Visit note: online robotics brand, teaching and hobby range

The customer wants a desktop robot arm driven by hobby servos, with five joints and a two-finger claw. Schools and beginners will build it themselves with ordinary hand tools. Volume is 10,000 a year.

**What it must do**
- Lift 0.25 kg at full stretch, in short lifts of a few seconds with pauses between.
- Reach at least 330 mm from its turning centre to the fingertips, and turn through at least 160°.
- Grip flat-sided blocks up to 45 mm wide, and a sheet of card.

**What it must fit**
- The brand's stock of standard-size servos: case 40.7 × 19.7 mm, lug holes 49.5 × 10 mm, 25-tooth shaft, 180° travel. They stall at 1.08 N m and 1.4 A, or at 1.96 N m and 2.6 A.
- The controller they already sell: six three-pin servo outputs at 2.54 mm pitch, on a 6 V, 12 A supply. It stands beside the arm.
- A school bench, to which the arm may be screwed or clamped. The fixed base should stay within 110 × 110 mm.

**Selling and sending**
- It goes out as loose pieces by parcel, so the arm should weigh under 900 g.
- The packed box must survive a 1 m drop.
- When a piece is lost or bent, the brand posts that piece and avoids a return. They will stock at most 15 different made pieces.
- Children handle every piece, so no edge may cut. Use is indoors and dry.

**Money**
The shop price is about €150. That leaves us €60 for everything in the box, servos included.

**Who makes it**
A general light-engineering firm with machining, plastics moulding, presswork, sheet metal, casting suppliers and a toolroom. Coating is done near by, and motors, bearings, fasteners and leads come from catalogues.

The designer's answer:

## What a quarter kilo at arm's length asks

I set the links at 104 mm from shoulder to elbow, 98 mm to the wrist, 65 mm to the roll horn and 109.5 mm to the fingertips. That is 376 mm in all. The load sits 371 mm out, so it asks 0.25 × 9.81 × 0.371 = 0.91 N m of the shoulder. I estimate the arm's own weight at another 0.9 N m.

| Axis | Needs, N m | Stall, N m |
|---|---|---|
| Base turn | 0.36 (about 0.06 kg m² at 6 rad/s²) | 1.08 |
| Shoulder | 1.8 | 1.96 |
| Elbow | 1.1 | 1.96 |
| Wrist pitch | 0.55 | 1.08 |
| Wrist roll | 0.02 (claw servo 34 mm off the axis) | 1.08 |

Hobby servos carry no lasting rating, so I assume a third of stall: 0.65 N m for the strong type and 0.36 N m for the other. The three pitch joints exceed that with the load at full stretch. At best they lift for seconds, which the spring and a heating test have yet to secure, and the arm must rest upright.

## Choices that set the layout

| Question | Taken | Alternative, and why it loses |
|---|---|---|
| Frame | Folded 2 mm aluminium | Moulded glass-filled nylon at the same section bends about ten times as far. All-steel sheet adds about 0.45 kg and breaks the 900 g limit. |
| Strong servos | Shoulder and elbow | Six strong ones draw 6 × 2.6 = 15.6 A from a 12 A supply. Six weak ones stall at the shoulder. |
| Shoulder drive | Straight from the servo | A 2:1 gear halves the load, but also cuts the swing to 90°. |
| Pitch joints | Horn on one side, bearing on the other | On a horn alone, a 5 N knock at the tips puts 1.9 N m of prising on one servo shaft. |
| Base turn | Turret on the servo's horn | A turntable bearing takes the tilting load, but adds a ring and its seats. The €60 aim speaks against it. |
| Fingers | Parallelograms | Fingers fixed to the gears tilt 16° each at 45 mm, so a block touches along one edge. |

## One bracket shape for five servos

Five servos need a holder, and one die can make all five. A floor runs beside the servo, a wall stands behind it and two tabs take its lugs. Floor and wall carry the horn's own pattern, four M3 on a 14 mm circle, so brackets bolt to horns and to each other.

The shaft lies 14.7 mm above the floor's underside. That leaves 2.85 mm between floor and servo for a 2.4 mm screw head.

The bracket at the base is the hard case. Its two tabs carry the whole arm across their thin direction: 900 N mm each over 9.4 × 2²/6 mm³ gives 144 MPa at the root. Across the lower screw hole 6.2 mm is left, which makes 218 MPa if the servo's lug lends no stiffness. That is too much for 5052-H32, so this one bracket is pressed in S355MC steel (355 MPa) on the same die, with 355/218 = 1.6 in hand. Plain S235 (235 MPa) would leave only 8% before it bends for good. The roll bracket is loaded the same way by 0.55 N m of weight at most, 67 MPa at the hole, and stays aluminium.

## Carrying each pitch joint on both sides

A U bracket straddles the servo. One leg is screwed to the horn, and the other holds a 3 × 8 × 4 flanged bearing. The legs' middles lie 54 mm apart, so the 5 N knock becomes 1.9/0.054 = 35 N at each.

The U is 52 mm wide inside and slides over 51.7 mm of horn, bracket and nut. The bearing then goes in from outside and is screwed to a clinch nut in the bracket's wall. Its seat is an 8.1 mm hole with 0.8 mm of axial room under the flange. The horn alone places the U, so a U up to 0.3 mm too narrow or 0.8 mm too wide does not load the servo along its shaft.

## A claw that stays parallel and closes on card

The servo turns one toothed crank, which turns the other 1:1. Near closing, each jaw presses with 1.08/(2 × 0.031) = 17 N at stall, or 5.8 N at a third of it. Holding 0.25 kg by friction of 0.3 takes 4.1 N.

The jaws open to 2 × (5 + 31 sin 64° − 5.8) = 54 mm. They meet at 1.5° of crank angle and the servo may go on to −1°, which takes up play and squeezes card.

Crank and guide link lie only 8.5 mm apart when shut, so pivot play splays the fingers. Ordinary M3 screws in clearance holes are too loose. With 4 mm shoulder screws in reamed holes, four pivots at 0.04 mm give 0.16/8.5 rad, or 1.1°.

## Pieces and how they are made

At 10,000 arms a year the servo bracket's die makes 50,000 pieces. Dies therefore pay better than laser cutting and separate folding. Folded pieces get inside radii equal to their thickness, which 5052-H32 takes and hard 6000-series sheet may not. Pieces are tumbled to take off the press burr.

| Piece | Count | Material | Process and what it asks |
|---|---|---|---|
| Base channel | 2 | 5052-H32, 2 mm | Stamped, both flanges folded together |
| Base bracket | 1 | S355MC, 2 mm | Stamped, painted; round-ended reliefs beside the tabs |
| Servo bracket | 4 | 5052-H32, 2 mm | Same die, anodised |
| Long U bracket | 3 | 5052-H32, 2 mm | Stamped, both legs folded together to keep their holes in line |
| L bracket | 1 | 5052-H32, 2 mm | Stamped, one bend |
| Claw plate | 1 | 5052-H32, 2.5 mm | Blanked, pivots reamed, two countersinks |
| Claw foot | 2 | 5052-H32, 1.5 mm | Stamped, one bend |
| Drive and idler crank | 1 each | 5052-H32, 2.5 mm | Blanked with teeth, pivots reamed |
| Guide link | 4 | 5052-H32, 2.5 mm | Blanked, pivots reamed |
| Finger layer | 4 | 5052-H32, 2.5 mm | Blanked, pivots reamed |
| Servo spacer | 4 | 6061-T6 bar | Turned, tapped through |

Bought parts are the six servos and their disc horns, three bearings, three clinch nuts, M3 screws and nuts, seven shoulder screws, two distance rings, a spiral wrap, the leads and, for the bench, four 4 × 16 mm wood screws with 15 mm washers; the shoulder spring must join them. Brass eyelets in the servo lugs take the screws' clamp load off the plastic.

## Leads that follow the joints

Each servo's own lead hangs in a loose loop, which is the slack for the joints. Whether its 320 mm reach through the whole travel has still to be tried, and the plugs moved outward if not. The four outer servos need extension leads. The wrist and claw leads pass together through a spiral wrap at the forearm. All six servos at stall draw 4 × 1.4 + 2 × 2.6 = 10.8 A.

## Building and repairing it

The clinch nuts are pressed in at the works. The builder centres each servo before fitting its horn, then works up from the base: channels back to back, steel bracket, base servo, bench screws, turret. The bench screws go through the 8 mm bores at the ends of the lower flanges, and the driver reaches them through the same bores in the upper ones. Upper arm, forearm and wrist are each built on the table. The upper arm slides over the shoulder servo, and the other two slide into the U before them. The claw goes on last.

To change a pitch servo, the builder removes the horn screws, the centre screw and the bearing screw, pulls out the bearing, slides the U off, undoes four lug screws and unplugs the servo's lead.

## Against the brief

| Target | Verdict |
|---|---|
| 0.25 kg at full stretch, short lifts | Missed until the shoulder spring is worked out. By calculation the shoulder works at 92% of stall without it and 69% with it, and both rest on an estimated arm weight and a full 6 V at the servo. Heating and the shaft bearings of the base and roll servos also need a test |
| Five joints, two-finger claw | Met |
| Reach 330 mm | Met, 376 mm |
| Turn 160° | Met, 180° |
| Grip 45 mm blocks, and card | Met, 54 mm, closing past contact |
| Stock servos, six outputs, 6 V and 12 A | Met, 10.8 A |
| Base within 110 × 110 mm | Met, 90 × 94.3 mm over the overhanging bracket |
| Fixing to a bench | Met, through or over the lower flanges |
| Under 900 g | Met by estimate so far, 799 g: 776 g of pieces, 10 g of extension wire and 13 g of bench screws, but not the spring |
| Ordinary hand tools | Met: two sizes of cross driver, 2 mm hex key, 5.5 mm spanner |
| At most 15 made pieces | Met, 12 pieces in 11 shapes; 14 to stock, as the servo bracket comes with its pressed-in nut on the left, on the right or without |
| 1 m drop; no cutting edges | To be tested; the box and its inserts have first to be designed |
| Indoors and dry | Met: the made pieces are aluminium or painted steel |
| 10,000 a year | Met by choice of process: the largest run, 5 × 10,000 = 50,000 brackets, is ordinary work for a press |
| €60 | Not costed. The shared bracket die, direct drives, missing turntable bearing and only two strong servos serve it, but the brand's servo prices and the firm's quotes must be added up before any die is ordered |

These weak spots stay open:
- Even empty, the outstretched arm asks 0.9 N m against a lasting 0.65 N m. It has to rest upright. A spring across the shoulder must carry half of that 0.9 N m, leaving 0.45 N m empty and 1.35 N m, 69% of stall, with the load. Its wire and coils, its anchors on turret and upper arm and its room beside the leads have still to be worked out. It must be slack with the arm upright, push back with 0.45 N m at 90° to either side, and weigh less than the 100 g still free. As a child may leave a load hanging out, the controller's program must also bring the arm slowly upright by itself, after a time that the heating test has to give.
- There are no brakes, so it sags when the power goes. How hard it lands on a hand with the spring fitted has to be measured, and its fall slowed at both shoulder and elbow if that hurts.
- The only stops are inside the servos, so the controller must limit travel.
- Base turn and wrist roll have no outer bearing. The base servo's shaft carries all 1.8 N m of tilt, so unless it lasts in the test a turntable bearing must go in.
- The steel bracket leans by an estimated 1° at full load. The base flanges and U webs add to that, so the sag at the tips needs measuring.
- The arm tips over unless it is fixed: all its weight with the load, 10.1 N at the 32 mm from the turning axis to the nearest edge, resists with only 0.32 N m. Four wood screws with washers therefore come in the box and hold the base to the bench before the turret goes on. The two farther from the load hold (1.8 − 0.32)/(2 × 0.0745) = 10 N each. They add to the cost, and so will the spring. The model that follows still lacks the spring, and no arm may go out before it and the controller's timing are in.

design.py (build123d, millimetres) builds the pieces and their assembly, and ends with product, the parts list, where each made piece names the folder of its shop programs. Its other words: bodies: what moves as one, the first standing still; joins: how the copies of a body hold; joints: a tree, each at 0 in the pose drawn; flexible: thin and springy; loops: pins that close a linkage; couples: gears, screws, belts and cables; cables: drawn only; order: each copy with the way it comes from, and how far; show: about six seconds of the product at work; stands: false if it is held, hung or bolted down; mounted: what a wall, door or bench holds; in_place: wound, tied or threaded where it sits; yearly: how many are made in a year; spec: the ratings, loads, sizes and flows of such a product; drives: what moves each axis; tools: tool points with their payload. Part 1 of 2:

FILE: design.py
"""Desktop servo arm: five joints and a geared claw, screwed together from stamped brackets."""
from math import acos, atan2, cos, degrees, radians, sin, tan

from build123d import *


# ---- All brackets
SHEET = 2
BEND_R = 2  # inside radius, the least that the alloy bears
CORNER_R = 3
NOTCH_R = 1
SCREW_HOLE = 3.2
PATTERN_D = 14  # the servo horn pattern: four M3 on this circle round a centre hole
PATTERN_BORE = 8
STRAP_W = 25  # long U and L bracket

# ---- Base channel
CHANNEL_L = 90
CHANNEL_H = 29.5
CHANNEL_W = 43
CHANNEL_CORNER_R = 5
CHANNEL_PITCH = 34.5  # between its three patterns
FLANGE_ROW = 31.5  # from the web's back to the flanges' patterns
FLANGE_HOLE = (13.5, 38.5)

# ---- Servo bracket: x along the servo, y from the wall's back toward the tabs, z up from the floor's underside
# At the base its two tabs carry the whole arm, 1.8 N m at full stretch with the payload: 145 MPa across their roots, and peaks of 180 at the upper
# ear holes and 210 at the reliefs' ends. So that one is stamped from steel (355 at least) and leans 1 degree, where aluminium would lean 3
BRACKET_L = 60  # for that load
BRACKET_W = 37
BRACKET_H = 26
WALL_L = 42
EAR_Y = 7.5  # where the floor widens
TAB_W = 9.4
TAB_Y = 33  # the face that the servo's lugs lie on
RELIEF_W = 3.6  # beside each tab, with a full round end
RELIEF_Y = 28
SHAFT_X = 10.25  # the servo's shaft, either way from the middle
SHAFT_Z = 14.7  # keeps the lowest holes a thickness from the bend
FLOOR_ROWS = (SHAFT_Z, 25)  # the middle pattern, and the outer two
EAR_ROWS = (12, 22)  # 2, so that the ear is no weaker than its tab
EAR_HOLE = 4.2
TAB_HOLE = SCREW_HOLE  # for M3 only: more tab beside it and a full seat for the head

# ---- Long U and L bracket
U_W = 56
U_REACH = 52  # from the web's back to the joint's axis
U_LEG_HOLES = (19, 35.5)  # from the axis
U_WEB_HOLE = 18.6
U_SEAT = 8.1  # either leg slides on an F693ZZ bearing: the horn alone places the U along its axis, with 0.8 or more of float either way
L_LONG = 25.5  # from the outside corner to each leg's pattern
L_SHORT = SHEET + SHAFT_Z

# ---- Standard-size servo: the lugs' underside on z = 0, the shaft along z, the long end toward -x
SERVO_L = 40.7
SERVO_W = 19.7
SERVO_DOWN = 26.3
SERVO_UP = 9.3
SERVO_STEP = 10.3  # of the stepped gear cover
SERVO_PAD = 11  # top of the gear cover
SERVO_COLLARS = ((13, 11.4), (10.4, 12.2))  # diameter, top
SERVO_LABEL = (-18, 12, 18)  # its raised frame: x, length, width
SERVO_LIDS = (9.5, 5.5)  # under the bevelled and the stepped cover
SERVO_BEVEL = 3.5
SERVO_SEAM = 0.3
SERVO_SCREWS = (35.6, 14.6)
LUGS_L = 54.5
LUGS_W = 18.5
LUG_T = 2.5
LUG_PITCH = (49.5, 10)  # standard-size servo
LUG_EYE = 4.4
LUG_SLOT = 2.4
EYELET = (3.1, 2.4)  # bore, length: it fills the lug's eye, centres it on the screw, and bottoms once the lug is squeezed by 0.1
EYELET_FLANGE = (6.5, 0.4)
GROMMET = (3, 5.4, 3.4)
LEAD_Z = -20.5
SPLINE_D = 5.9  # 25T servo spline, M3 inside
SPLINE_ROOT_D = 5.4
SPLINE_TEETH = 25
SPLINE_TOP = 16
SPLINE_L = 3.5
SHAFT_THREAD = 6
SHAFT_FOOT = 8  # where the output goes into the gear train

# ---- 25T disc horn, as sold for these servos: its face on z = 0, its hub toward -z; a push fit on the spline, without lash
HORN_D = 20
HORN_T = 2.5
HORN_HUB_D = 9
HORN_H = 4.5
HORN_WEB = 1.2  # between the face and the shaft's end
HORN_EDGE = 0.3
HORN_ROOT_R = 0.5
HORN_FACE = SPLINE_TOP + HORN_WEB

# ---- Flanged ball bearing F693ZZ, and the M3 self-clinching nut in the bracket's wall on which its inner ring is screwed
BEARING_BORE = 3
BEARING_D = 8
BEARING_W = 4
BEARING_FLANGE = (9.5, 0.9)
BEARING_INNER_D = 4.6
BEARING_OUTER_BORE = 6.8
CLINCH_BODY = (6.3, 1.5)  # outside the wall: it keeps the outer ring clear, and the U's leg passes over it by 0.3
CLINCH_SHANK = (4.2, 0.9)

# ---- Claw: x toward the tips from the cranks' centres, y toward the servo's arm, z toward the servo
CLAW_T = 2.5
CLAW_PLAY = 0.1  # along each pivot, set by its lock nut
CRANK_GAP = 0.5  # from the plate to the drive crank, which servo, horn and spacers place within 0.4
PIVOT_D = 4  # reamed for shoulder screws: crank and link lie only 8.5 apart, so each 0.1 of play would splay a finger by 2.7 degrees
PIVOT_PLAY = 0.04
PIVOT_SCREW = (10, 6)  # this and the next two: shoulder, thread
HEEL_SCREW = (8, 8)
IDLER_SCREW = (5, 5)
DISTANCE_RING = (7, 4.2)
GEAR_MODULE = 1.5
GEAR_TEETH = 18  # to the full circle
GEAR_PRESSURE = 20
GEAR_BACKLASH = 0.2
SECTOR_TEETH = 8
SECTOR_START = 40  # from the arm to the drive crank's first tooth
GEAR_Y = GEAR_MODULE * GEAR_TEETH / 2
CRANK_L = 31
CRANK_W = 8.4
LINK_PIVOT = (20, 5)
LINK_EYE_D = 7.4
LINK_W = 3
PLATE_FRONT = (25, 7.5)
PLATE_BACK = (-22.5, 8.5)
PLATE_SIDE = 20.5
PLATE_ARM_W = 17
PLATE_ARM_END = 52.5
PLATE_SLOT = (7, 26.5, 43.5)  # width, from, to
PLATE_WINDOW = (13, 7.5)  # x, diameter
PLATE_SPARE_X = -12
PLATE_HORN_HOLE = 21
PLATE_RING_D = 26
COUNTERSINK_D = 6.8  # ISO 10642 M3, flush under the gears
FINGER_HEEL_R = 4.6
FINGER_KNUCKLE_R = 4.2
FINGER_BACK = 4  # this and the next: from the knuckle's pivot
FINGER_HOLLOW = (-1.5, 5.5, 19.5)  # y, from x, to x
FINGER_JAW = (-5.8, 23.5, 33)  # y, from x, to x
FINGER_NOSE_R = 7
FINGER_SCREW = (27.5, -0.9)
JAW_GROOVES = (4, 2, 0.3)  # count, pitch, depth
FOOT_T = 1.5
FOOT_BEND_R = 1.5
FOOT_X = -25.5  # the roll horn's face
FOOT_W = 18
FOOT_LEG = 11
FOOT_FLANGE = 9.5
FOOT_SCREW = (-18.5, 5)
FOOT_WINDOW = (6.4, 3.1)  # through the bend, for the horn's centre screw: width, depth
SPACER_D = 6
SPACER_L = HORN_FACE - LUG_T - CLAW_T - CRANK_GAP  # tapped right through
SPACER_EDGE = 0.3

# ---- M3 fasteners
M3 = 3
PAN_HEAD = (5.6, 2.4)
NUT = (5.5, 2.4)
LOCK_NUT_H = 4

# ---- Leads
WIRE_D = 1.3
PLUG = (14, 7.9, 2.7)  # three contacts at 2.54 mm
PLUG_PITCH = 2.54
SOCKET = (18, 10.4, 4)
SOCKET_DEPTH = 9
WRAP = (7.2, 6, 27, 6.5)  # outside, bore, length, pitch

# ---- The pose, in degrees
YAW = -3
UPPER_ARM_RISE = 37
FOREARM_RISE = 0
WRIST_TILT = 34  # of the claw, outward from plumb
ROLL = -23
CRANK_ANGLE = 2
CRANK_SHUT = -1  # the empty jaws meet at 1.5: the servo is sent on past that, to take up the play and squeeze thin work
CRANK_OPEN = 64


def horn_pattern(bore=PATTERN_BORE, mode=Mode.ADD):
    """Into the open sketch, at its present places: a centre hole and four screw holes."""
    Circle(bore / 2, mode=mode)
    with PolarLocations(PATTERN_D / 2, 4):
        Circle(SCREW_HOLE / 2, mode=mode)


def bent_section(plane, corners, t=SHEET, r=BEND_R):
    """The section of a bent sheet whose outside runs anticlockwise through the corners."""
    points = [Vector(*c) for c in corners]
    inward = [Vector(a.Y - b.Y, b.X - a.X).normalized() * t for a, b in zip(points, points[1:])]
    inside = [p + sum(inward[max(k - 1, 0):k + 1], Vector()) for k, p in enumerate(points)]
    with BuildSketch(plane) as section:
        with BuildLine():
            FilletPolyline(*points, radius=r + t)
            FilletPolyline(*inside, radius=r)
            Line(points[0], inside[0])
            Line(points[-1], inside[-1])
        make_face()
    return section.sketch


def rounded_outline(corners):
    """A flat outline through corners (x, y, radius)."""
    with BuildSketch() as outline:
        Polygon(*[c[:2] for c in corners], align=None)
        for x, y, r in corners:
            if r:
                fillet(outline.vertices().sort_by_distance((x, y, 0))[0], r)
    return outline.sketch


def make_base_channel():
    with BuildPart() as channel:
        extrude(bent_section(Plane.YZ, [(CHANNEL_W, CHANNEL_H), (0, CHANNEL_H), (0, 0), (CHANNEL_W, 0)]), amount=CHANNEL_L / 2, both=True)
        fillet(channel.edges().filter_by(Axis.Z).group_by(Axis.Y)[-1], CHANNEL_CORNER_R)
        with BuildSketch():
            with Locations((0, FLANGE_ROW)), GridLocations(CHANNEL_PITCH, 0, 3, 1):
                horn_pattern()
            with Locations((0, FLANGE_HOLE[1])), GridLocations(2 * FLANGE_HOLE[0], 0, 2, 1):
                Circle(SCREW_HOLE / 2)
        extrude(amount=CHANNEL_H, mode=Mode.SUBTRACT)
        with BuildSketch(Plane.XZ):
            with Locations((0, CHANNEL_H / 2)), GridLocations(CHANNEL_PITCH, 0, 3, 1):
                horn_pattern()
        extrude(amount=-SHEET, mode=Mode.SUBTRACT)
    return channel.part


FLOOR_PATTERNS = [(0, FLOOR_ROWS[0]), (-SHAFT_X, FLOOR_ROWS[1]), (SHAFT_X, FLOOR_ROWS[1])]
EAR_HOLES = [(side * LUG_PITCH[0] / 2, y) for side in (-1, 1) for y in EAR_ROWS]
TAB_X = BRACKET_L / 2 - TAB_W  # the tabs' inner edges
TONGUE_X = TAB_X - RELIEF_W


def make_servo_bracket():
    wall_root = SHEET + BEND_R + 0.5
    half = [(WALL_L / 2, wall_root, 0), (WALL_L / 2, EAR_Y, NOTCH_R), (BRACKET_L / 2, EAR_Y, CORNER_R), (BRACKET_L / 2, RELIEF_Y, 0), (TONGUE_X, RELIEF_Y, 0), (TONGUE_X, BRACKET_W, CORNER_R)]
    with BuildPart() as bracket:
        extrude(rounded_outline(half + [(-x, y, r) for x, y, r in reversed(half)]), amount=SHEET)
        extrude(bent_section(Plane.YZ, [(0, BRACKET_H), (0, 0), (wall_root, 0)]), amount=WALL_L / 2, both=True)
        for side in (-1, 1):
            extrude(bent_section(Plane.YZ.offset(side * TONGUE_X), [(RELIEF_Y, 0), (TAB_Y, 0), (TAB_Y, BRACKET_H)]), amount=RELIEF_W + TAB_W, dir=(side, 0, 0))
        with BuildSketch():
            with Locations((0, RELIEF_Y + BRACKET_W / 2)), GridLocations(TAB_X + TONGUE_X, 0, 2, 1):
                SlotOverall(BRACKET_W, RELIEF_W, rotation=90)
        extrude(amount=BRACKET_H, mode=Mode.SUBTRACT)
        fillet(bracket.edges().filter_by(Axis.Y).group_by(Axis.Z)[-1], CORNER_R)
        with BuildSketch():
            with Locations(*FLOOR_PATTERNS):
                horn_pattern()
            with Locations(*EAR_HOLES):
                Circle(EAR_HOLE / 2)
        extrude(amount=SHEET, mode=Mode.SUBTRACT)
        with BuildSketch(Plane.XZ):
            with Locations((-SHAFT_X, SHAFT_Z), (SHAFT_X, SHAFT_Z)):
                horn_pattern(CLINCH_SHANK[0])
        extrude(amount=-SHEET, mode=Mode.SUBTRACT)
        with BuildSketch(Plane.XZ.offset(-TAB_Y)):
            with Locations((0, SHAFT_Z)), GridLocations(*LUG_PITCH, 2, 2):
                Circle(TAB_HOLE / 2)
        extrude(amount=SHEET, mode=Mode.SUBTRACT)
    return bracket.part


def make_long_u():
    """The web's back on z = 0, the joint's axis along x."""
    top = U_REACH + STRAP_W / 2
    with BuildPart() as u:
        extrude(bent_section(Plane.XZ, [(-U_W / 2, top), (-U_W / 2, 0), (U_W / 2, 0), (U_W / 2, top)]), amount=STRAP_W / 2, both=True)
        with BuildSketch(Plane.YZ):
            Rectangle(STRAP_W, U_REACH, align=(Align.CENTER, Align.MIN))
            with Locations((0, U_REACH)):
                Circle(STRAP_W / 2)
        extrude(amount=U_W / 2, both=True, mode=Mode.INTERSECT)
        with BuildSketch(Plane.YZ):
            with Locations((0, U_REACH)):
                horn_pattern(U_SEAT)
            with Locations(*[(0, U_REACH - s) for s in U_LEG_HOLES]):
                Circle(SCREW_HOLE / 2)
        extrude(amount=U_W / 2, both=True, mode=Mode.SUBTRACT)
        with BuildSketch():
            horn_pattern()
            with GridLocations(2 * U_WEB_HOLE, 0, 2, 1):
                Circle(SCREW_HOLE / 2)
        extrude(amount=SHEET, mode=Mode.SUBTRACT)
    return u.part


def make_l_bracket():
    """The outside corner along y, the long leg along x, the short one along z."""
    with BuildPart() as bracket:
        extrude(bent_section(Plane.XZ, [(0, L_SHORT), (0, 0), (L_LONG, 0)]), amount=STRAP_W / 2, both=True)
        for plane, centre in ((Plane.XY, (L_LONG, 0)), (Plane.YZ, (0, L_SHORT))):
            with BuildSketch(plane), Locations(centre):
                Circle(STRAP_W / 2)
            extrude(amount=SHEET)
            with BuildSketch(plane), Locations(centre):
                horn_pattern()
            extrude(amount=SHEET, mode=Mode.SUBTRACT)
    return bracket.part


def flank_points():
    """One flank of a claw tooth, as (radius, degrees off the tooth's middle): root, base circle, pitch circle, tip."""
    involute = lambda a: tan(a) - a
    base = GEAR_Y * cos(radians(GEAR_PRESSURE))
    half = radians(90 / GEAR_TEETH) - GEAR_BACKLASH / 4 / GEAR_Y + involute(radians(GEAR_PRESSURE))
    return [(r, degrees(half - involute(acos(min(base / r, 1))))) for r in (GEAR_Y - 1.25 * GEAR_MODULE, base, GEAR_Y, GEAR_Y + GEAR_MODULE)]


def polar(r, angle):
    return r * cos(radians(angle)), r * sin(radians(angle))


def crank_outline(first_tooth, way):
    """A disc with an arm along x and a sector of teeth that runs from first_tooth, anticlockwise if way is 1."""
    flank = flank_points()
    with BuildSketch() as tooth:
        with BuildLine():
            for side in (-1, 1):
                root, base, pitch, tip = [polar(r, side * a) for r, a in flank]
                Polyline((0, 0), root, base)
                ThreePointArc(base, pitch, tip)
            Line(tip, (tip[0], -tip[1]))
        make_face()
    with BuildSketch() as outline:
        Circle(flank[0][0])
        with Locations((CRANK_L / 2, 0)):
            SlotCenterToCenter(CRANK_L, CRANK_W)
        with Locations(*[Rot(0, 0, way * (first_tooth + k * 360 / GEAR_TEETH)) for k in range(SECTOR_TEETH)]):
            add(tooth.sketch)
    return outline.sketch


CRANK_PIVOTS = [(0, 0), (CRANK_L, 0)]  # the guide links' too


def make_drive_crank():
    with BuildPart() as crank:
        extrude(crank_outline(SECTOR_START, -1), amount=CLAW_T)
        Hole(PATTERN_BORE / 2)
        with GridLocations(PATTERN_D, 0, 2, 1):
            Hole(SCREW_HOLE / 2)
        with Locations(CRANK_PIVOTS[1]):
            Hole(PIVOT_D / 2)
    return crank.part


def make_idler_crank():
    with BuildPart() as crank:
        extrude(crank_outline(SECTOR_START + 180 / GEAR_TEETH, 1), amount=CLAW_T)
        with GridLocations(PATTERN_D, 0, 2, 1):
            Hole(SCREW_HOLE / 2)
        with Locations(*CRANK_PIVOTS):
            Hole(PIVOT_D / 2)
    return crank.part


def make_guide_link():
    with BuildPart() as link:
        with BuildSketch() as outline:
            Rectangle(CRANK_L, LINK_W, align=(Align.MIN, Align.CENTER))
            with Locations(*CRANK_PIVOTS):
                Circle(LINK_EYE_D / 2)
            fillet([v for v in outline.vertices() if abs(abs(v.Y) - LINK_W / 2) < 0.01], CORNER_R)
        extrude(amount=CLAW_T)
        with Locations(*CRANK_PIVOTS):
            Hole(PIVOT_D / 2)
    return link.part


FINGER_HEEL = (-LINK_PIVOT[0], GEAR_Y - LINK_PIVOT[1])  # crank, finger, link and plate are a parallelogram
FINGER_PIVOTS = [(0, 0), FINGER_HEEL]


def make_finger():
    """One layer. The knuckle, where the guide links hold it, is the origin; the jaw faces -y."""
    (hollow_y, hollow_from, hollow_to), (jaw_y, jaw_from, jaw_to), (grooves, pitch, depth) = FINGER_HOLLOW, FINGER_JAW, JAW_GROOVES
    heel = Vector(*FINGER_HEEL)
    across = Vector(heel.Y, -heel.X).normalized()
    with BuildPart() as finger:
        with BuildSketch():
            add(rounded_outline([(0, -FINGER_KNUCKLE_R / 2, 0), (hollow_from / 2, 0.7 * -FINGER_KNUCKLE_R, 0), (hollow_from, hollow_y, CORNER_R), (hollow_to, hollow_y, NOTCH_R), (jaw_from, jaw_y, NOTCH_R),
                                 (jaw_to, jaw_y, NOTCH_R), (jaw_to, FINGER_BACK, FINGER_NOSE_R), (0, FINGER_BACK, 0)]))
            Polygon(heel + across * FINGER_HEEL_R, heel - across * FINGER_HEEL_R, -across * FINGER_KNUCKLE_R, (FINGER_KNUCKLE_R, FINGER_BACK), align=None)
            Circle(FINGER_KNUCKLE_R)
            with Locations(heel):
                Circle(FINGER_HEEL_R)
            with Locations(((jaw_from + jaw_to) / 2, jaw_y + depth - pitch / 2)), GridLocations(pitch, 0, grooves, 1):
                Circle(pitch / 2, mode=Mode.SUBTRACT)
        extrude(amount=CLAW_T)
        with Locations(*FINGER_PIVOTS):
            Hole(PIVOT_D / 2)
        with Locations(FINGER_SCREW):
            Hole(SCREW_HOLE / 2)
    return finger.part


INNER_POSTS = [(side * LUG_PITCH[1] / 2, GEAR_Y + SHAFT_X - LUG_PITCH[0] / 2) for side in (-1, 1)]
OUTER_POSTS = [(side * LUG_PITCH[1] / 2, GEAR_Y + SHAFT_X + LUG_PITCH[0] / 2) for side in (-1, 1)]
LINK_PIVOTS = [(LINK_PIVOT[0], side * LINK_PIVOT[1]) for side in (1, -1)]
PLATE_PIVOTS = [(0, -GEAR_Y), *LINK_PIVOTS]
FOOT_SCREWS = [(FOOT_SCREW[0], side * FOOT_SCREW[1]) for side in (1, -1)]


def make_claw_plate():
    """Its gear side on z = 0."""
    (front_x, front_y), (back_x, back_y), arm, (slot_w, slot_from, slot_to) = PLATE_FRONT, PLATE_BACK, PLATE_ARM_W / 2, PLATE_SLOT
    with BuildPart() as plate:
        with BuildSketch():
            add(rounded_outline([(0, -PLATE_SIDE, 2 * CORNER_R), (front_x, -front_y, CORNER_R), (front_x, front_y, CORNER_R), (arm, PLATE_SIDE, 0), (arm, PLATE_ARM_END, CORNER_R),
                                 (-arm, PLATE_ARM_END, CORNER_R), (-arm, PLATE_SIDE, 0), (back_x, back_y, CORNER_R), (back_x, -back_y, CORNER_R)]))
            with Locations((0, GEAR_Y)):
                Circle(PLATE_RING_D / 2)
                Circle(PLATE_HORN_HOLE / 2, mode=Mode.SUBTRACT)
            with Locations((0, (slot_from + slot_to) / 2)):
                RectangleRounded(slot_w, slot_to - slot_from, CLAW_T / 2, mode=Mode.SUBTRACT)
            with Locations((PLATE_WINDOW[0], 0)):
                Circle(PLATE_WINDOW[1] / 2, mode=Mode.SUBTRACT)
        extrude(amount=CLAW_T)
        with Locations(*PLATE_PIVOTS):
            Hole(PIVOT_D / 2)
        with Locations((PLATE_SPARE_X, 0), *FOOT_SCREWS, *OUTER_POSTS):
            Hole(SCREW_HOLE / 2)
        with Locations(*[Location(p) * Rot(180, 0, 0) for p in INNER_POSTS]):
            CounterSinkHole(SCREW_HOLE / 2, COUNTERSINK_D / 2, counter_sink_angle=90)
    return plate.part


def make_claw_foot():
    """The outside corner along y: the leg lies on the plate (z = 0), the flange on the horn (x = 0)."""
    window_w, window_x = FOOT_WINDOW
    with BuildPart() as foot:
        extrude(bent_section(Plane.XZ, [(0, FOOT_FLANGE), (0, 0), (FOOT_LEG, 0)], FOOT_T, FOOT_BEND_R), amount=FOOT_W / 2, both=True)
        fillet(foot.edges().filter_by(Axis.Z).group_by(Axis.X)[-1], CORNER_R)
        fillet(foot.edges().filter_by(Axis.X).group_by(Axis.Z)[-1], 2 * CORNER_R)
        Box(window_x, window_w, window_x, align=(Align.MIN, Align.CENTER, Align.MIN), mode=Mode.SUBTRACT)
        with Locations(*[(x - FOOT_X, y) for x, y in FOOT_SCREWS]):
            Hole(SCREW_HOLE / 2)
        with Locations(Plane.YZ.location * Pos(0, (PATTERN_D - CLAW_T) / 2)):
            Hole(SCREW_HOLE / 2)
    return foot.part


def make_servo_spacer():
    with BuildPart() as spacer:
        Cylinder(SPACER_D / 2, SPACER_L, align=(Align.CENTER, Align.CENTER, Align.MIN))
        chamfer(spacer.edges().filter_by(GeomType.CIRCLE), SPACER_EDGE)
        Hole(M3 / 2)
    return spacer.part


# ---- Bought pieces
def cross_recess(z, span, depth):
    """Into the open part: a cross recess down from z."""
    with BuildSketch(Plane.XY.offset(z)) as cross:
        Rectangle(span, span / 4)
        Rectangle(span / 4, span)
    extrude(cross.sketch, amount=-depth, mode=Mode.SUBTRACT)


def make_case_screw_head(height):
    """Down from z = 0."""
    with BuildPart(mode=Mode.PRIVATE) as head:
        Cylinder(1.9, height, align=(Align.CENTER, Align.CENTER, Align.MAX))
        fillet(head.edges().sort_by(Axis.Z)[0], 1)
        cross_recess(0.8 - height, 2.2, 0.8)
    return head.part


def make_servo_case(stepped):
    """Gear cover, middle case and lid as one; motor, four gear stages, potentiometer and board are inside."""
    middle, (label_x, label_l, label_w) = -SHAFT_X, SERVO_LABEL
    with BuildPart() as case:
        with BuildSketch(Plane.XY.offset(-SERVO_DOWN)), Locations((middle, 0)):
            RectangleRounded(SERVO_L, SERVO_W, 1.2)
        extrude(amount=SERVO_DOWN + SERVO_UP)
        chamfer(case.edges().group_by(Axis.Z)[0] + case.edges().group_by(Axis.Z)[-1], SERVO_SEAM)
        if stepped:  # a drum over the output gear, a crescent over the first gear, and the label's frame with a nub over the middle gear's pin
            with BuildSketch(Plane.XY.offset(SERVO_UP)):
                Circle(SERVO_W / 2 - 0.4)
                Rectangle(-label_x, label_w, align=(Align.MAX, Align.CENTER))
                with Locations((label_x - 4, 0)):
                    Circle(5.6)
            extrude(amount=SERVO_STEP - SERVO_UP)
            with BuildSketch(Plane.XY.offset(SERVO_UP)), Locations((label_x, 0)):
                RectangleRounded(label_l, label_w, 0.6)
                with Locations((label_l / 2, 0)):
                    Circle(2.2)
            extrude(amount=SERVO_PAD - SERVO_UP)
        else:  # a ridge, bevelled at both ends
            with BuildSketch(Plane.XY.offset(SERVO_UP)), Locations((middle, 0)):
                Rectangle(SERVO_L - 1, label_w)
            extrude(amount=SERVO_PAD - SERVO_UP)
            with Locations(*[Pos(middle + end * SERVO_L / 2, 0, SERVO_PAD) * Rot(0, 45, 0) for end in (-1, 1)]):
                Box(SERVO_BEVEL * 2 ** 0.5, SERVO_W, SERVO_BEVEL * 2 ** 0.5, mode=Mode.SUBTRACT)
        with Locations((label_x, 0, SERVO_PAD)):
            Box(label_l - 1.6, label_w - 1.6, 0.6, mode=Mode.SUBTRACT)  # the label's recess
        for d, z in SERVO_COLLARS:
            with BuildSketch(Plane.XY.offset(SERVO_UP)):
                Circle(d / 2)
            extrude(amount=z - SERVO_UP)
        with Locations((0, 0, z)):
            Hole(SPLINE_D / 2 + 0.05, z - SHAFT_FOOT + 0.1)
        with BuildSketch(), Locations((middle, 0)):
            RectangleRounded(LUGS_L, LUGS_W, 1.5)
            with GridLocations(*LUG_PITCH, 2, 2):
                Circle(LUG_EYE / 2, mode=Mode.SUBTRACT)
            with GridLocations(LUGS_L, LUG_PITCH[1], 2, 2):
                Rectangle(LUGS_L - LUG_PITCH[0], LUG_SLOT, mode=Mode.SUBTRACT)
        extrude(amount=LUG_T)
        with BuildSketch(Plane.XZ), Locations((middle, LUG_T)):
            Trapezoid(LUGS_L, 2, 17, align=(Align.CENTER, Align.MIN))  # a rib on each lug
        extrude(amount=0.7, both=True)
        for z in (SERVO_LIDS[stepped] - SERVO_DOWN, -3 * SERVO_SEAM):
            with BuildSketch(Plane.XY.offset(z)), Locations((middle, 0)):
                Rectangle(SERVO_L + 1, SERVO_W + 1)
                RectangleRounded(SERVO_L - 2 * SERVO_SEAM, SERVO_W - 2 * SERVO_SEAM, 1.2, mode=Mode.SUBTRACT)
            extrude(amount=SERVO_SEAM, mode=Mode.SUBTRACT)
        with Locations((middle, 0, -SERVO_DOWN)):
            Cylinder(1.3, 0.6, mode=Mode.SUBTRACT)  # the dimple at the lid's gate
            with GridLocations(*SERVO_SCREWS, 2, 2):  # the four case screws, in pockets that break through the lid's corners
                Cylinder(2.6, 3, mode=Mode.SUBTRACT)
                with Locations((0, 0, 1.5)):
                    add(make_case_screw_head(2.2 if stepped else 1.5))
        with Locations((middle + SERVO_L / 2 - SERVO_SEAM, 0, LEAD_Z)):
            Box(*GROMMET, align=(Align.MIN, Align.CENTER, Align.CENTER))
    return case.part


def spline_points():
    """The outline of a 25T servo spline."""
    return [polar(d / 2, 360 / SPLINE_TEETH * (k + step)) for k in range(SPLINE_TEETH) for d, step in ((SPLINE_D, 0), (SPLINE_ROOT_D, 0.5))]


def make_servo_output():
    with BuildPart() as output:
        with BuildSketch(Plane.XY.offset(SHAFT_FOOT)):
            Circle(SPLINE_D / 2)
        extrude(amount=SPLINE_TOP - SPLINE_L - SHAFT_FOOT)
        with BuildSketch(Plane.XY.offset(SPLINE_TOP)):
            Polygon(*spline_points(), align=None)
        extrude(amount=-SPLINE_L)
        with Locations((0, 0, SPLINE_TOP)):
            Hole(M3 / 2, SHAFT_THREAD)
    return output.part


def make_disc_horn():
    with BuildPart() as horn:
        with BuildSketch(Plane.XZ) as section:
            Polygon((SCREW_HOLE / 2, 0), (SCREW_HOLE / 2, -HORN_WEB), (SPLINE_ROOT_D / 2 - 0.1, -HORN_WEB), (SPLINE_ROOT_D / 2 - 0.1, 0.5 - HORN_H), (SPLINE_D / 2 + 0.15, -HORN_H),
                    (HORN_HUB_D / 2, -HORN_H), (HORN_HUB_D / 2, -HORN_T), (HORN_D / 2, -HORN_T), (HORN_D / 2, 0), align=None)
            chamfer(section.vertices().group_by(Axis.X)[-1] + [section.vertices().sort_by_distance((HORN_HUB_D / 2, -HORN_H, 0))[0]], HORN_EDGE)
            fillet(section.vertices().sort_by_distance((HORN_HUB_D / 2, -HORN_T, 0))[0], HORN_ROOT_R)
        revolve()
        with BuildSketch(Plane.XY.offset(-HORN_WEB)):
            Polygon(*spline_points(), align=None)
        extrude(amount=-HORN_H, mode=Mode.SUBTRACT)
        with PolarLocations(PATTERN_D / 2, 4):
            Hole(M3 / 2)
    return horn.part


def make_lug_eyelet():
    """The flange stands on z = 0."""
    (bore, length), (flange_d, flange_t) = EYELET, EYELET_FLANGE
    with BuildPart() as eyelet:
        with BuildSketch(Plane.XZ):
            Polygon((bore / 2, flange_t), (bore / 2, -length), (LUG_EYE / 2 - 0.2, -length), (LUG_EYE / 2, 0.3 - length), (LUG_EYE / 2, 0), (flange_d / 2, 0), (flange_d / 2, flange_t), align=None)
        revolve()
    return eyelet.part


def make_pan_screw(thread, shoulder=0):
    """ISO 7045 M3, or a shoulder screw with the same head."""
    (d, h), length, r = PAN_HEAD, shoulder + thread, (PIVOT_D - PIVOT_PLAY) / 2
    shank = [(M3 / 2, -shoulder), (r - 0.3, -shoulder), (r, 0.3 - shoulder), (r, 0)] if shoulder else [(M3 / 2, 0)]
    with BuildPart() as screw:
        with BuildSketch(Plane.XZ):
            with BuildLine():
                Polyline((1.6, h), (0, h), (0, -length), (M3 / 2 - 0.35, -length), (M3 / 2, 0.35 - length), *shank, (d / 2, 0), (d / 2, 1))
                RadiusArc((d / 2, 1), (1.6, h), -1.8)
            make_face()
        revolve()
        cross_recess(h, 3, 1.5)
    return screw.part


def make_countersunk_screw(length):
    """ISO 10642 M3."""
    with BuildPart() as screw:
        with BuildSketch(Plane.XZ):
            Polygon((0, 0), (0, -length), (M3 / 2 - 0.3, -length), (M3 / 2, 0.3 - length), (M3 / 2, -1.86), (3.36, 0), align=None)
        revolve()
        with BuildSketch():
            RegularPolygon(1, 6, major_radius=False)
        extrude(amount=-1.3, mode=Mode.SUBTRACT)
    return screw.part


def make_nut(locking=False):
    """ISO 4032 M3, or ISO 10511 M3 with its nylon ring."""
    flats, h = NUT
    with BuildPart() as nut:
        with BuildSketch():
            RegularPolygon(flats / 2, 6, major_radius=False)
        extrude(amount=h)
        with BuildSketch(Plane.XZ):
            Polygon((0, 0), (flats / 2 - 0.05, 0), (3.3, 0.35), (3.3, h - 0.35), (flats / 2 - 0.05, h), (0, h), align=None)
        revolve(mode=Mode.INTERSECT)
        if locking:
            with Locations((0, 0, h)):
                Cylinder(2.6, LOCK_NUT_H - h, align=(Align.CENTER, Align.CENTER, Align.MIN))
            fillet(nut.edges().sort_by(Axis.Z)[-1], 0.5)
        Hole(M3 / 2)
    return nut.part


def make_clinch_nut():
    """Its body stands on z = 0."""
    with BuildPart() as nut:
        Cylinder(CLINCH_BODY[0] / 2, CLINCH_BODY[1], align=(Align.CENTER, Align.CENTER, Align.MIN))
        Cylinder(CLINCH_SHANK[0] / 2, CLINCH_SHANK[1], align=(Align.CENTER, Align.CENTER, Align.MAX))
        Hole(M3 / 2)
    return nut.part


def make_ring(outside, bore, height):
    with BuildPart() as ring:
        with BuildSketch():
            Circle(outside / 2)
            Circle(bore / 2, mode=Mode.SUBTRACT)
        extrude(amount=height)
    return ring.part


def make_bearing_outer():
    """The flange on top, with both shields."""
    flange_d, flange_t = BEARING_FLANGE
    bore, shield, seat, under = BEARING_OUTER_BORE / 2, BEARING_INNER_D / 2 + 0.05, BEARING_D / 2, BEARING_W - flange_t
    with BuildPart() as ring:
        with BuildSketch(Plane.XZ):
            Polygon((shield, 0.3), (bore, 0.3), (bore, 0), (seat - 0.2, 0), (seat, 0.2), (seat, under), (flange_d / 2, under), (flange_d / 2, BEARING_W), (bore, BEARING_W), (bore, BEARING_W - 0.3), (shield, BEARING_W - 0.3), align=None)
        revolve()
    return ring.part


def make_servo_plug():
    """The wires come in at x = 0."""
    length, width, height = PLUG
    with BuildPart() as plug:
        Box(*PLUG, align=(Align.MIN, Align.CENTER, Align.CENTER))
        chamfer(plug.edges().filter_by(Axis.X).group_by(Axis.Z)[-1], 0.6)  # the key
        with GridLocations(0, PLUG_PITCH, 1, 3):
            Box(8, 1.8, 1.6, mode=Mode.SUBTRACT)
            with Locations((length, 0, 0)):
                Box(10, 1, 1, mode=Mode.SUBTRACT)
            with Locations((length / 2, 0, height / 2)):
                Box(3, 1.4, 0.8, mode=Mode.SUBTRACT)
    return plug.part


def make_extension_socket():
    """In the coordinates of the plug that sits in it."""
    mouth = PLUG[0] - SOCKET_DEPTH
    with BuildPart() as socket:
        with Locations((mouth, 0, 0)):
            Box(*SOCKET, align=(Align.MIN, Align.CENTER, Align.CENTER))
        with BuildSketch(Plane.YZ) as keyed:
            Rectangle(PLUG[1] + 0.1, PLUG[2] + 0.1)
            chamfer(keyed.vertices().group_by(Axis.Y)[-1], 0.6)
        extrude(amount=PLUG[0], mode=Mode.SUBTRACT)
        with Locations((mouth + SOCKET[0], 0, 0)), GridLocations(0, PLUG_PITCH, 1, 3):
            Box(8, 1.8, 1.6, mode=Mode.SUBTRACT)
    return socket.part


def make_spiral_wrap():
    outside, bore, length, pitch = WRAP
    with BuildPart() as wrap:
        with BuildLine():
            Helix(pitch, length - pitch, (outside + bore) / 4, center=(0, 0, pitch / 2))
        with BuildSketch(Plane.XZ), Locations(((outside + bore) / 4, pitch / 2)):
            Rectangle((outside - bore) / 2, pitch - 0.4)
        sweep(is_frenet=True)
    return wrap.part


# ---- Where everything sits
def frame(origin, x, z):
    return Location(Plane(origin=origin, x_dir=x, z_dir=z))


def servo_seat(end):
    """A servo in its bracket, with its shaft toward this end of x."""
    return frame((end * SHAFT_X, TAB_Y, SHAFT_Z), (end, 0, 0), (0, 1, 0))


def horn_at(angle):
    return Pos(0, 0, HORN_FACE) * Rot(0, 0, angle)


FLIP = Rot(180, 0, 0)
U_ON_HORN = frame((U_REACH, 0, SHEET - U_W / 2), (0, 0, 1), (-1, 0, 0))

base_bracket = frame((-SHAFT_Z, SHAFT_X - FLANGE_ROW, CHANNEL_H), (0, 1, 0), (1, 0, 0))
base_servo = base_bracket * servo_seat(1)
base_horn = base_servo * horn_at(90 + YAW)
shoulder_bracket = base_horn * Pos(SHAFT_X, -FLOOR_ROWS[1])
shoulder_servo = shoulder_bracket * servo_seat(-1)
shoulder_horn = shoulder_servo * horn_at(180 - UPPER_ARM_RISE)
lower_u = shoulder_horn * U_ON_HORN
upper_u = lower_u * Rot(0, 180, 0)
elbow_horn = upper_u * U_ON_HORN.inverse()
elbow_servo = elbow_horn * horn_at(UPPER_ARM_RISE - FOREARM_RISE).inverse()
elbow_bracket = elbow_servo * servo_seat(-1).inverse()
l_bracket = elbow_bracket * frame((SHAFT_X + L_LONG, FLOOR_ROWS[1], -SHEET), (-1, 0, 0), (0, 0, 1))
forearm_u = l_bracket * frame((0, 0, L_SHORT), (0, -1, 0), (-1, 0, 0))
wrist_horn = forearm_u * U_ON_HORN.inverse()
wrist_servo = wrist_horn * horn_at(FOREARM_RISE - WRIST_TILT).inverse()
wrist_bracket = wrist_servo * servo_seat(1).inverse()
roll_bracket = wrist_bracket * Pos(SHAFT_X, FLOOR_ROWS[1]) * frame((-SHAFT_Z, -SHAFT_X, 0), (0, -1, 0), (1, 0, 0))
roll_servo = roll_bracket * servo_seat(-1)
roll_horn = roll_servo * horn_at(ROLL)
claw = roll_horn * frame((0, 0, -FOOT_X), (0, 0, 1), (0, 1, 0)) * Pos(0, 0, -CLAW_T / 2)  # the plate's gear side is its z = 0
feet = [claw * Pos(FOOT_X, 0, CLAW_T), claw * Pos(FOOT_X, 0, 0) * FLIP]
claw_servo = claw * frame((0, GEAR_Y, HORN_FACE - CRANK_GAP), (0, -1, 0), (0, 0, -1))
GEAR_SIDE, SERVO_SIDE = -CLAW_T - CLAW_PLAY, 2 * CLAW_T + CLAW_PLAY  # the undersides of the outer layers
cranks = [claw * Pos(0, side * GEAR_Y, -CLAW_T - gap) * Rot(0, 0, side * CRANK_ANGLE) for side, gap in ((1, CRANK_GAP), (-1, CLAW_PLAY))]
claw_horn = cranks[0] * Pos(0, 0, CLAW_T) * FLIP
links = [claw * Pos(x, y, GEAR_SIDE) * Rot(0, 0, side * CRANK_ANGLE) for side, (x, y) in zip((1, -1), LINK_PIVOTS)]
knuckles = [claw * Pos(x, y) * Pos(*polar(CRANK_L, side * CRANK_ANGLE)) for side, (x, y) in zip((1, -1), LINK_PIVOTS)]
fingers = [knuckles[0], knuckles[0] * Pos(0, 0, CLAW_T), knuckles[1] * Pos(0, 0, CLAW_T) * FLIP, knuckles[1] * Pos(0, 0, 2 * CLAW_T) * FLIP]
heels = [crank * Pos(CRANK_L, 0) for crank in cranks]
joint_servos = [base_servo, shoulder_servo, elbow_servo, wrist_servo, roll_servo]
standard_servos, strong_servos = [base_servo, roll_servo, claw_servo], [shoulder_servo, elbow_servo]
horns = [base_horn, shoulder_horn, elbow_horn, wrist_horn, roll_horn, claw_horn]
outputs = [horn * Pos(0, 0, -HORN_FACE) for horn in horns]
clinch_nuts = [servo * Pos(0, 0, -TAB_Y) * FLIP for servo in joint_servos[1:4]]  # z points outward
bearings = [nut * Pos(0, 0, CLINCH_BODY[1]) for nut in clinch_nuts]


def on_pattern(place, angles=(0, 90, 180, 270)):
    return [place * Pos(*polar(PATTERN_D / 2, a)) for a in angles]


def under(screws, grip):
    """The nuts of these screws."""
    return [screw * Pos(0, 0, -grip) * FLIP for screw in screws]


WEB_SCREWS = [-CHANNEL_PITCH - PATTERN_D / 2, -PATTERN_D / 2, PATTERN_D / 2, CHANNEL_PITCH + PATTERN_D / 2]
frame_screws = [*[frame((x, SHEET, CHANNEL_H / 2), (1, 0, 0), (0, 1, 0)) for x in WEB_SCREWS],
                *on_pattern(base_bracket * frame((-SHAFT_X, SHEET, SHAFT_Z), (1, 0, 0), (0, 1, 0))),
                *on_pattern(upper_u * Pos(0, 0, SHEET), (90, 270)),
                *on_pattern(elbow_bracket * Pos(SHAFT_X, FLOOR_ROWS[1], SHEET)),
                *on_pattern(forearm_u * Pos(0, 0, -SHEET) * FLIP),
                *on_pattern(wrist_bracket * Pos(SHAFT_X, FLOOR_ROWS[1], SHEET))]
LUG_GRIP = SHEET + LUG_T + EYELET_FLANGE[1]
lug_faces = [servo * Pos(-SHAFT_X, 0, LUG_T) for servo in joint_servos] + [claw_servo * Pos(-SHAFT_X, 0) * FLIP]
eyelets = [face * hole for face in lug_faces for hole in GridLocations(*LUG_PITCH, 2, 2)]
flanges = [eyelet * Pos(0, 0, EYELET_FLANGE[1]) for eyelet in eyelets]
lug_screws = flanges[:4] + under(flanges[4:20], LUG_GRIP)  # heads on the lugs at the base, behind the tabs elsewhere
horn_screws = [screw for horn in horns[:4] for screw in on_pattern(horn * Pos(0, 0, SHEET))]
short_screws = on_pattern(roll_horn * Pos(0, 0, FOOT_T), (90, 270)) + on_pattern(claw_horn * Pos(0, 0, CLAW_T), (0, 180))
bearing_screws = [bearing * Pos(0, 0, BEARING_W) for bearing in bearings]
posts = [claw * Pos(x, y) for x, y in INNER_POSTS + OUTER_POSTS]
spacer_screws = [post * Pos(0, 0, CLAW_T + SPACER_L + LUG_T + EYELET_FLANGE[1]) for post in posts] + [post * FLIP for post in posts[2:]]
foot_screws = [claw * Pos(x, y, -FOOT_T) * FLIP for x, y in FOOT_SCREWS]
link_screws = [link * Pos(x, 0) * FLIP for link in links for x in (0, CRANK_L)]
heel_screws = [heel * FLIP for heel in heels]
idler_screw = cranks[1] * FLIP
tip_screws = [knuckle * Pos(FINGER_SCREW[0], side * FINGER_SCREW[1]) * FLIP for side, knuckle in zip((1, -1), knuckles)]
lock_nuts = under(link_screws, SERVO_SIDE - GEAR_SIDE + CLAW_T) + under(heel_screws, HEEL_SCREW[0] + CLAW_PLAY) + under([idler_screw], CLAW_T - GEAR_SIDE + CLAW_PLAY)


def pointing(origin, along, across):
    """A place on a flat lead: x runs along it, y across its three wires."""
    return frame(origin, along, Vector(along).cross(Vector(across)))


FLOOR = PLUG[2] / 2
wrap = Location(Plane(origin=(-145, -6, 110), x_dir=(24, 0, 11), z_dir=(11, 0, -24)))
plugs = [pointing((-25, -48, 45), (-10, -4, -9), (-9, 0, 10)),  # base servo
         pointing((84, -21, FLOOR), (1, -0.15, 0), (0.15, 1, 0)),  # shoulder servo
         pointing((-25, -33, 78), (0, 0, -1), (-3, 4, 0)),  # elbow servo
         pointing((-65, -20, 98), (1, 0, 7), (0, 1, 0)),  # wrist pitch servo
         pointing((-56, 10, 97), (0, -1, 0), (0, 0, 1)),  # wrist roll servo
         pointing((-48, 9, 107), (0, -1, 0), (0, 0, 1)),  # claw servo
         pointing((-22, 92, FLOOR), (1, 0, 0), (0, 1, 0)),  # and the far ends of their four extension leads
         pointing((-36, 104, FLOOR), (1, 0, 0), (0, 1, 0)),
         pointing((9, 50, 37), (-1, 0.1, -0.1), (0.1, 1, 0)),
         pointing((-8, 56, FLOOR), (-1, 0, 0), (0, 1, 0))]
sockets = plugs[2:6]


def out_of(servo):
    return servo * Pos(SERVO_L / 2 - SHAFT_X - SERVO_SEAM + GROMMET[0], 0, LEAD_Z)


def out_of_socket(n):
    return plugs[n - 1] * Pos(PLUG[0] - SOCKET_DEPTH + SOCKET[0], 0, 0)


def through_wrap(layer):
    return [wrap * pointing((layer * WIRE_D, 0, z), (0, 0, 1), (0, 1, 0)) for z in (-1, WRAP[2] + 1)]


# Each lead's way: stretches of (body, points or places). Nothing clamps a lead, so its whole loop is slack for the joints.
# A servo's own lead is 320 long; the spare length of the shorter ways isn't drawn
LEADS = [
    [("base", [out_of(base_servo), (-3, 10, 41), (-14, 13, 41), (-24, 2, 43), (-19, -24, 46), (-19, -41, 49), plugs[0]])],
    [("turret", [out_of(shoulder_servo), (23, -4, 100), (15, -15, 110), (-4, -21, 113), (-20, -26, 112), (-31, -31, 105), (-24, -34, 88)]),
     ("base", [(-16, -41, 74), (-17, -48, 56), (-14, -54, 43), (0, -56, 29), (18, -53, 21), (34, -49, 19), (55, -40, 14), (73, -24, 4), plugs[1]])],
    [("forearm", [out_of(elbow_servo), (-62, -22, 151)]), ("upper arm", [(-59, -26, 137), (-56, -29, 120), (-48, -30, 107)]), ("turret", [(-35, -29, 98), (-28, -31, 88)]), ("base", [plugs[2]])],
    [("wrist", [out_of(wrist_servo), (-162, -12, 141)]), ("forearm", [(-153, -9, 128), *through_wrap(0), (-127, -7, 69)]),
     ("upper arm", [(-111, -11, 61), (-93, -15, 71), (-79, -18, 84), (-69, -20, 89), plugs[3]])],
    [("wrist", [out_of(roll_servo), (-190, 30, 134), (-175, 37, 135)]), ("forearm", [(-160, 29, 137), (-151, 12, 133), (-147, -2, 122), *through_wrap(1), (-125, -3, 73)]),
     ("upper arm", [(-112, -1, 67), (-95, 5, 73), (-78, 16, 85), (-63, 19, 94), plugs[4]])],
    [("hand", [out_of(claw_servo), (-198, 2, 67)]), ("wrist", [(-191, -16, 87), (-184, -28, 107), (-173, -35, 127)]),
     ("forearm", [(-164, -30, 139), (-159, -20, 136), (-155, -10, 122), *through_wrap(-1), (-132, -6, 69)]),
     ("upper arm", [(-123, -5, 56), (-105, -1, 57), (-87, 8, 69), (-67, 22, 90), (-56, 19, 101), plugs[5]])],
    [("base", [out_of_socket(3), (-28, -29, 44), (-40, -16, 37), (-49, -7, 29), (-52, 2, 14), (-54, 16, 4), (-60, 45, 3), (-58, 74, 3), (-42, 90, 3), plugs[6]])],
    [("upper arm", [out_of_socket(4), (-61, -15, 130), (-61, -3, 131), (-61, 9, 119), (-62, 13, 105)]), ("base", [(-61, 13, 82), (-57, 14, 55), (-59, 14, 26), (-66, 28, 7), (-74, 55, 3), (-72, 84, 3), (-56, 102, 3), plugs[7]])],
    [("upper arm", [out_of_socket(5), (-52, -21, 95)]), ("turret", [(-35, -24, 82), (-26, -27, 79)]),
     ("base", [(-13, -40, 74), (3, -52, 69), (22, -54, 61), (40, -46, 51), (55, -29, 44), (62, -10, 39), (60, 11, 36), (47, 33, 33), (23, 46, 37), plugs[8]])],
    [("upper arm", [out_of_socket(6), (-44, -22, 106)]), ("turret", [(-31, -29, 100), (-19, -32, 93), (-4, -31, 83)]),
     ("base", [(14, -28, 76), (30, -22, 69), (46, -10, 58), (53, 6, 49), (51, 27, 41), (41, 47, 29), (23, 56, 16), (6, 56, 4), plugs[9]])],
]
WIRES = {-1: "#6b2f1a plastic", 0: "#e02a1a plastic", 1: "#ff8c1a plastic"}  # ground, +6 V, pulse


def flat_lead(stretches):
    """The three wires of a lead, side by side along its way; it twists evenly from one place to the next."""
    stops = [(body, stop) for body, stretch in stretches for stop in stretch]
    fixed = [k for k, (_, stop) in enumerate(stops) if isinstance(stop, Location)]
    points = [stop.position if k in fixed else Vector(stop) for k, (_, stop) in enumerate(stops)]
    along = [stop.x_axis.direction if k in fixed else ((points[k + 1] - points[k]).normalized() + (points[k] - points[k - 1]).normalized()).normalized() for k, (_, stop) in enumerate(stops)]
    across = [stops[0][1].y_axis.direction]
    for start, end in zip(fixed, fixed[1:]):
        for k in range(start + 1, end + 1):
            halfway = (along[k - 1] + along[k]).normalized()
            across.append(across[-1] - halfway * 2 * across[-1].dot(halfway))
        wanted = stops[end][1].y_axis.direction
        twist = degrees(atan2(across[end].cross(wanted).dot(along[end]), across[end].dot(wanted)))
        for k in range(start + 1, end + 1):
            across[k] = across[k].rotate(Axis((0, 0, 0), along[k]), twist * (k - start) / (end - start))
    return [{"d": WIRE_D, "finish": colour, "through": [[body, [round(v, 2) for v in p + side * (n * WIRE_D)], [round(v, 3) for v in t]] for (body, _), p, t, side in zip(stops, points, along, across)]}
            for n, colour in WIRES.items()]

if __name__ == "__main__":
    channel, bracket, long_u, horn = make_base_channel(), make_servo_bracket(), make_long_u(), make_disc_horn()
    foot, link, finger, spacer = make_claw_foot(), make_guide_link(), make_finger(), make_servo_spacer()
    bevelled_case, stepped_case, output = make_servo_case(stepped=False), make_servo_case(stepped=True), make_servo_output()
    outer_ring, inner_ring, clinch_nut, eyelet = make_bearing_outer(), make_ring(BEARING_INNER_D, BEARING_BORE, BEARING_W), make_clinch_nut(), make_lug_eyelet()
    m3x6, m3x8, m3x10 = [make_pan_screw(length) for length in (6, 8, 10)]
    pivot_pin, heel_pin, idler_pin = [make_pan_screw(thread, shoulder) for shoulder, thread in (PIVOT_SCREW, HEEL_SCREW, IDLER_SCREW)]
    countersunk, nut, lock_nut, distance_ring = make_countersunk_screw(8), make_nut(), make_nut(locking=True), make_ring(*DISTANCE_RING, CLAW_T)
    plug, socket = make_servo_plug(), make_extension_socket()
    assembly = Compound(children=[
        *[Rot(0, 0, a) * channel for a in (180, 0)],  # Base channel
        base_bracket * bracket,  # Base bracket-1
        *[place * bracket for place in (shoulder_bracket, elbow_bracket, wrist_bracket, roll_bracket)],  # Servo bracket
        *[place * long_u for place in (lower_u, upper_u, forearm_u)],  # Long U bracket
        l_bracket * make_l_bracket(),  # L bracket-1
        *[place * horn for place in horns],  # Disc horn
        claw * make_claw_plate(),  # Claw plate-1
        *[place * foot for place in feet],  # Claw foot
        *[place * Pos(0, 0, CLAW_T) * spacer for place in posts],  # Servo spacer
        cranks[0] * make_drive_crank(),  # Drive crank-1
        cranks[1] * make_idler_crank(),  # Idler crank-1
        *[place * Pos(0, 0, z) * link for place in links for z in (0, SERVO_SIDE - GEAR_SIDE)],  # Guide link
        *[place * finger for place in fingers],  # Finger
        *[place * bevelled_case for place in standard_servos],  # Standard servo case
        *[outputs[k] * output for k in (0, 4, 5)],  # Standard servo output
        *[place * stepped_case for place in strong_servos],  # Strong servo case
        *[outputs[k] * output for k in (1, 2)],  # Strong servo output
        wrist_servo * stepped_case,  # Wrist servo case-1
        outputs[3] * output,  # Wrist servo output-1
        *[place * eyelet for place in eyelets],  # Lug eyelet
        *[place * outer_ring for place in bearings],  # Bearing outer ring
        *[place * inner_ring for place in bearings],  # Bearing inner ring
        *[place * m3x8 for place in bearing_screws],  # Bearing screw
        *[place * clinch_nut for place in clinch_nuts],  # Bearing nut
        *[place * m3x8 for place in frame_screws],  # Frame screw
        *[place * nut for place in under(frame_screws, 2 * SHEET)],  # Frame nut
        *[place * m3x8 for place in lug_screws],  # Lug screw
        *[place * nut for place in under(lug_screws, LUG_GRIP)],  # Lug nut
        *[place * m3x6 for place in horns],  # Centre screw
        *[place * m3x6 for place in horn_screws],  # Horn screw
        *[place * m3x6 for place in short_screws],  # Claw horn screw
        *[place * m3x8 for place in spacer_screws],  # Spacer screw
        *[place * FLIP * countersunk for place in posts[:2]],  # Countersunk screw
        *[place * m3x10 for place in foot_screws],  # Foot screw
        *[place * m3x8 for place in tip_screws],  # Tip screw
        *[place * nut for place in under(foot_screws, CLAW_T + 2 * FOOT_T) + under(tip_screws, 2 * CLAW_T)],  # Claw nut
        *[place * pivot_pin for place in link_screws],  # Pivot screw
        *[place * heel_pin for place in heel_screws],  # Heel screw
        idler_screw * idler_pin,  # Idler screw-1
        *[place * lock_nut for place in lock_nuts],  # Lock nut
        *[claw * Pos(x, y, CLAW_T) * distance_ring for x, y in LINK_PIVOTS],  # Distance ring
        *[place * plug for place in plugs],  # Servo plug
        *[place * socket for place in sockets],  # Extension socket
        wrap * make_spiral_wrap(),  # Spiral wrap-1
    ])


def named(piece, first, last=None):
    return [f"{piece}-{k}" for k in range(first, (last or first) + 1)]


def bolts(kind, first, last=None):
    return named(f"{kind} screw", first, last) + named(f"{kind} nut", first, last)


def point(place, *at):
    return [round(v, 4) for v in (place * Pos(*at)).position]


def way(place, x=0, y=0, z=1):
    return [round(v, 6) for v in (place * Pos(x, y, z)).position - place.position]


def put(copies, place, *moves):
    """A step of the order: the moves lead outward from the copies' seat, in the coordinates of place."""
    return {"put": copies, "path": [way(place, *move) for move in moves]}


def bolt_steps(kind, screws, first, last, nut_out=()):
    """Screws and then their nuts, each along its axis; a nut comes in from the side where something stands over it."""
    place = screws[first - 1]
    return [put(named(f"{kind} screw", first, last), place, (0, 0, 10)), put(named(f"{kind} nut", first, last), place, (0, 0, -5), *nut_out)]


def servo_steps(k, kind, n, bracket):
    """Joint servo k gets its eyelets and horn and goes into its bracket from the open side; it is bolted there before the next link covers its lugs."""
    servo = joint_servos[k - 1]
    return [{"group": f"servo {k}", "steps": [{"put": [f"{kind} servo case-{n}", f"{kind} servo output-{n}"]},
                                              put(named("Lug eyelet", 4 * k - 3, 4 * k), servo, (0, 0, 12)), put(named("Disc horn", k), servo, (0, 0, 10))]},
            put([f"@servo {k}"], bracket, (0, 0, 40)),
            *[step for first, end in ((4 * k - 3, -1), (4 * k - 1, 1)) for step in bolt_steps("Lug", lug_screws, first, first + 1, [(15 * end, 0, 0)] if k == 1 else [])]]


def pitch_bracket(k):
    """The bracket of pitch joint k gets its clinch nut on the press, while it is loose."""
    return {"group": f"bracket {k}", "steps": [{"put": named("Servo bracket", k - 1)}, put(named("Bearing nut", k - 1), clinch_nuts[k - 2], (0, 0, 10))]}


def axle_steps(k):
    """With the long U over joint k: the horn's screws place it, then the bearing is slipped in by hand and screwed on."""
    horn, seat = horns[k - 1], bearings[k - 2]
    return [put(named("Horn screw", 4 * k - 3, 4 * k), horn, (0, 0, 12)), put(named("Centre screw", k), horn, (0, 0, 12)),
            put([f"Bearing outer ring-{k - 1}", f"Bearing inner ring-{k - 1}"], seat, (0, 0, 10)), put(named("Bearing screw", k - 1), seat, (0, 0, 15))]


def lugs(first, last):
    return named("Lug eyelet", first, last) + bolts("Lug", first, last)


def idle_side(n):
    return [f"Bearing inner ring-{n}", *bolts("Bearing", n)]


def hinge(name, on, moves, place, axis, travel=None):
    return {"name": name, "type": "hinge", "on": on, "moves": moves, "at": point(place, 0, 0, 0), "axis": axis, **({"range": travel} if travel else {})}


def drive(joint, kind, n):
    stall, speed = (1.96 if kind == "Strong" else 1.08), 300  # 11 and 20 kg cm at 6 V; hobby servos name no lasting torque, so it is taken as a third of stall
    return {"joint": joint, "by": [f"{kind} servo case-{n}", f"{kind} servo output-{n}"], "rated": round(stall / 3, 2), "peak": stall, "speed": speed, "brake": False}


def m3_thread(start, end):
    return {"male": False, "d": M3, "pitch": 0.5, "from": list(start), "to": list(end)}


def shoulder_screw(shoulder, thread):
    return {"bought": f"pan head shoulder screw {PIVOT_D} x {shoulder}, M3, cross recess", "material": "stainless steel 303", "finish": "steel", "grams": round(0.35 + 0.1 * shoulder + 0.045 * thread, 1),
            "threads": [{**m3_thread((0, 0, -shoulder), (0, 0, -shoulder - thread)), "male": True}]}


BRACKET_SHEET = {"material": "aluminium 5052-H32", "finish": "black anodised"}
CLAW_SHEET = {"material": "aluminium 5052-H32", "finish": "aluminium"}
TURNED = {"material": "aluminium 6061-T6", "finish": "aluminium"}
STANDARD_SERVO = "hobby servo standard 55 g, metal gears, potentiometer feedback, 180 deg, 1.08 N m, 6 V 1.4 A"
WRIST_SERVO = "hobby servo standard 55 g, stepped cover, metal gears, potentiometer feedback, 180 deg, 1.08 N m, 6 V 1.4 A"
STRONG_SERVO = "hobby servo standard 60 g, digital, metal gears, potentiometer feedback, 180 deg, 1.96 N m, 6 V 2.6 A"
SERVO_CASE = {"material": "pa6, glass-filled", "finish": "black plastic"}
SERVO_OUTPUT = {"material": "brass", "finish": "brass", "grams": 1.2, "threads": [m3_thread((0, 0, SPLINE_TOP), (0, 0, SPLINE_TOP - SHAFT_THREAD))]}
BEARING = {"bought": "flanged ball bearing F693ZZ 3 x 8 x 4", "material": "bearing steel 100Cr6", "finish": "steel"}
PITCH_AXIS, CLAW_AXIS = way(shoulder_horn, z=-1), way(claw)
ELBOW_BEND = UPPER_ARM_RISE - FOREARM_RISE
CLAW_TRAVEL = [CRANK_SHUT - CRANK_ANGLE, CRANK_OPEN - CRANK_ANGLE]

product = {
    "name": "Desktop servo robot arm with claw gripper",
    "yearly": 10000,
    "pieces": {
        "Base channel": {"folder": "base_channel", **BRACKET_SHEET},
        "Base bracket": {"folder": "base_bracket", "material": "steel S355MC", "finish": "black paint"},
        "Servo bracket": {"folder": "servo_bracket", **BRACKET_SHEET},
        "Long U bracket": {"folder": "long_u", **BRACKET_SHEET},
        "L bracket": {"folder": "l_bracket", **BRACKET_SHEET},
        "Claw plate": {"folder": "claw_plate", **CLAW_SHEET},
        "Claw foot": {"folder": "claw_foot", **CLAW_SHEET},
        "Servo spacer": {"folder": "servo_spacer", **TURNED, "threads": [m3_thread((0, 0, 0), (0, 0, SPACER_L))]},
        "Drive crank": {"folder": "drive_crank", **CLAW_SHEET},
        "Idler crank": {"folder": "idler_crank", **CLAW_SHEET},
        "Guide link": {"folder": "guide_link", **CLAW_SHEET},
        "Finger": {"folder": "finger", **CLAW_SHEET},
        "Standard servo case": {"bought": STANDARD_SERVO, **SERVO_CASE, "grams": 53.8},
        "Standard servo output": {"bought": STANDARD_SERVO, **SERVO_OUTPUT},
        "Strong servo case": {"bought": STRONG_SERVO, **SERVO_CASE, "grams": 58.8},
        "Strong servo output": {"bought": STRONG_SERVO, **SERVO_OUTPUT},
        "Wrist servo case": {"bought": WRIST_SERVO, **SERVO_CASE, "grams": 53.8},
        "Wrist servo output": {"bought": WRIST_SERVO, **SERVO_OUTPUT},
        "Disc horn": {"bought": "servo disc horn 25T, aluminium, 20 mm, four M3 on 14 mm", **TURNED, "grams": 2,
                      "threads": [m3_thread((*polar(PATTERN_D / 2, a), 0), (*polar(PATTERN_D / 2, a), -HORN_T)) for a in (0, 90, 180, 270)]},
        "Lug eyelet": {"bought": "servo mounting eyelet for M3, flanged, 4.4 x 2.4, nickel-plated brass", "material": "brass", "finish": "nickel", "grams": 0.2},
        "Bearing outer ring": {**BEARING, "grams": 0.7},
        "Bearing inner ring": {**BEARING, "grams": 0.25},
        "Bearing screw": {"bought": "ISO7045 M3x8"},
        "Bearing nut": {"bought": "CLINCH M3"},
        "Frame screw": {"bought": "ISO7045 M3x8"},
        "Frame nut": {"bought": "ISO4032 M3"},
        "Lug screw": {"bought": "ISO7045 M3x8"},
        "Lug nut": {"bought": "ISO4032 M3"},
        "Centre screw": {"bought": "ISO7045 M3x6", "finish": "blackened steel"},
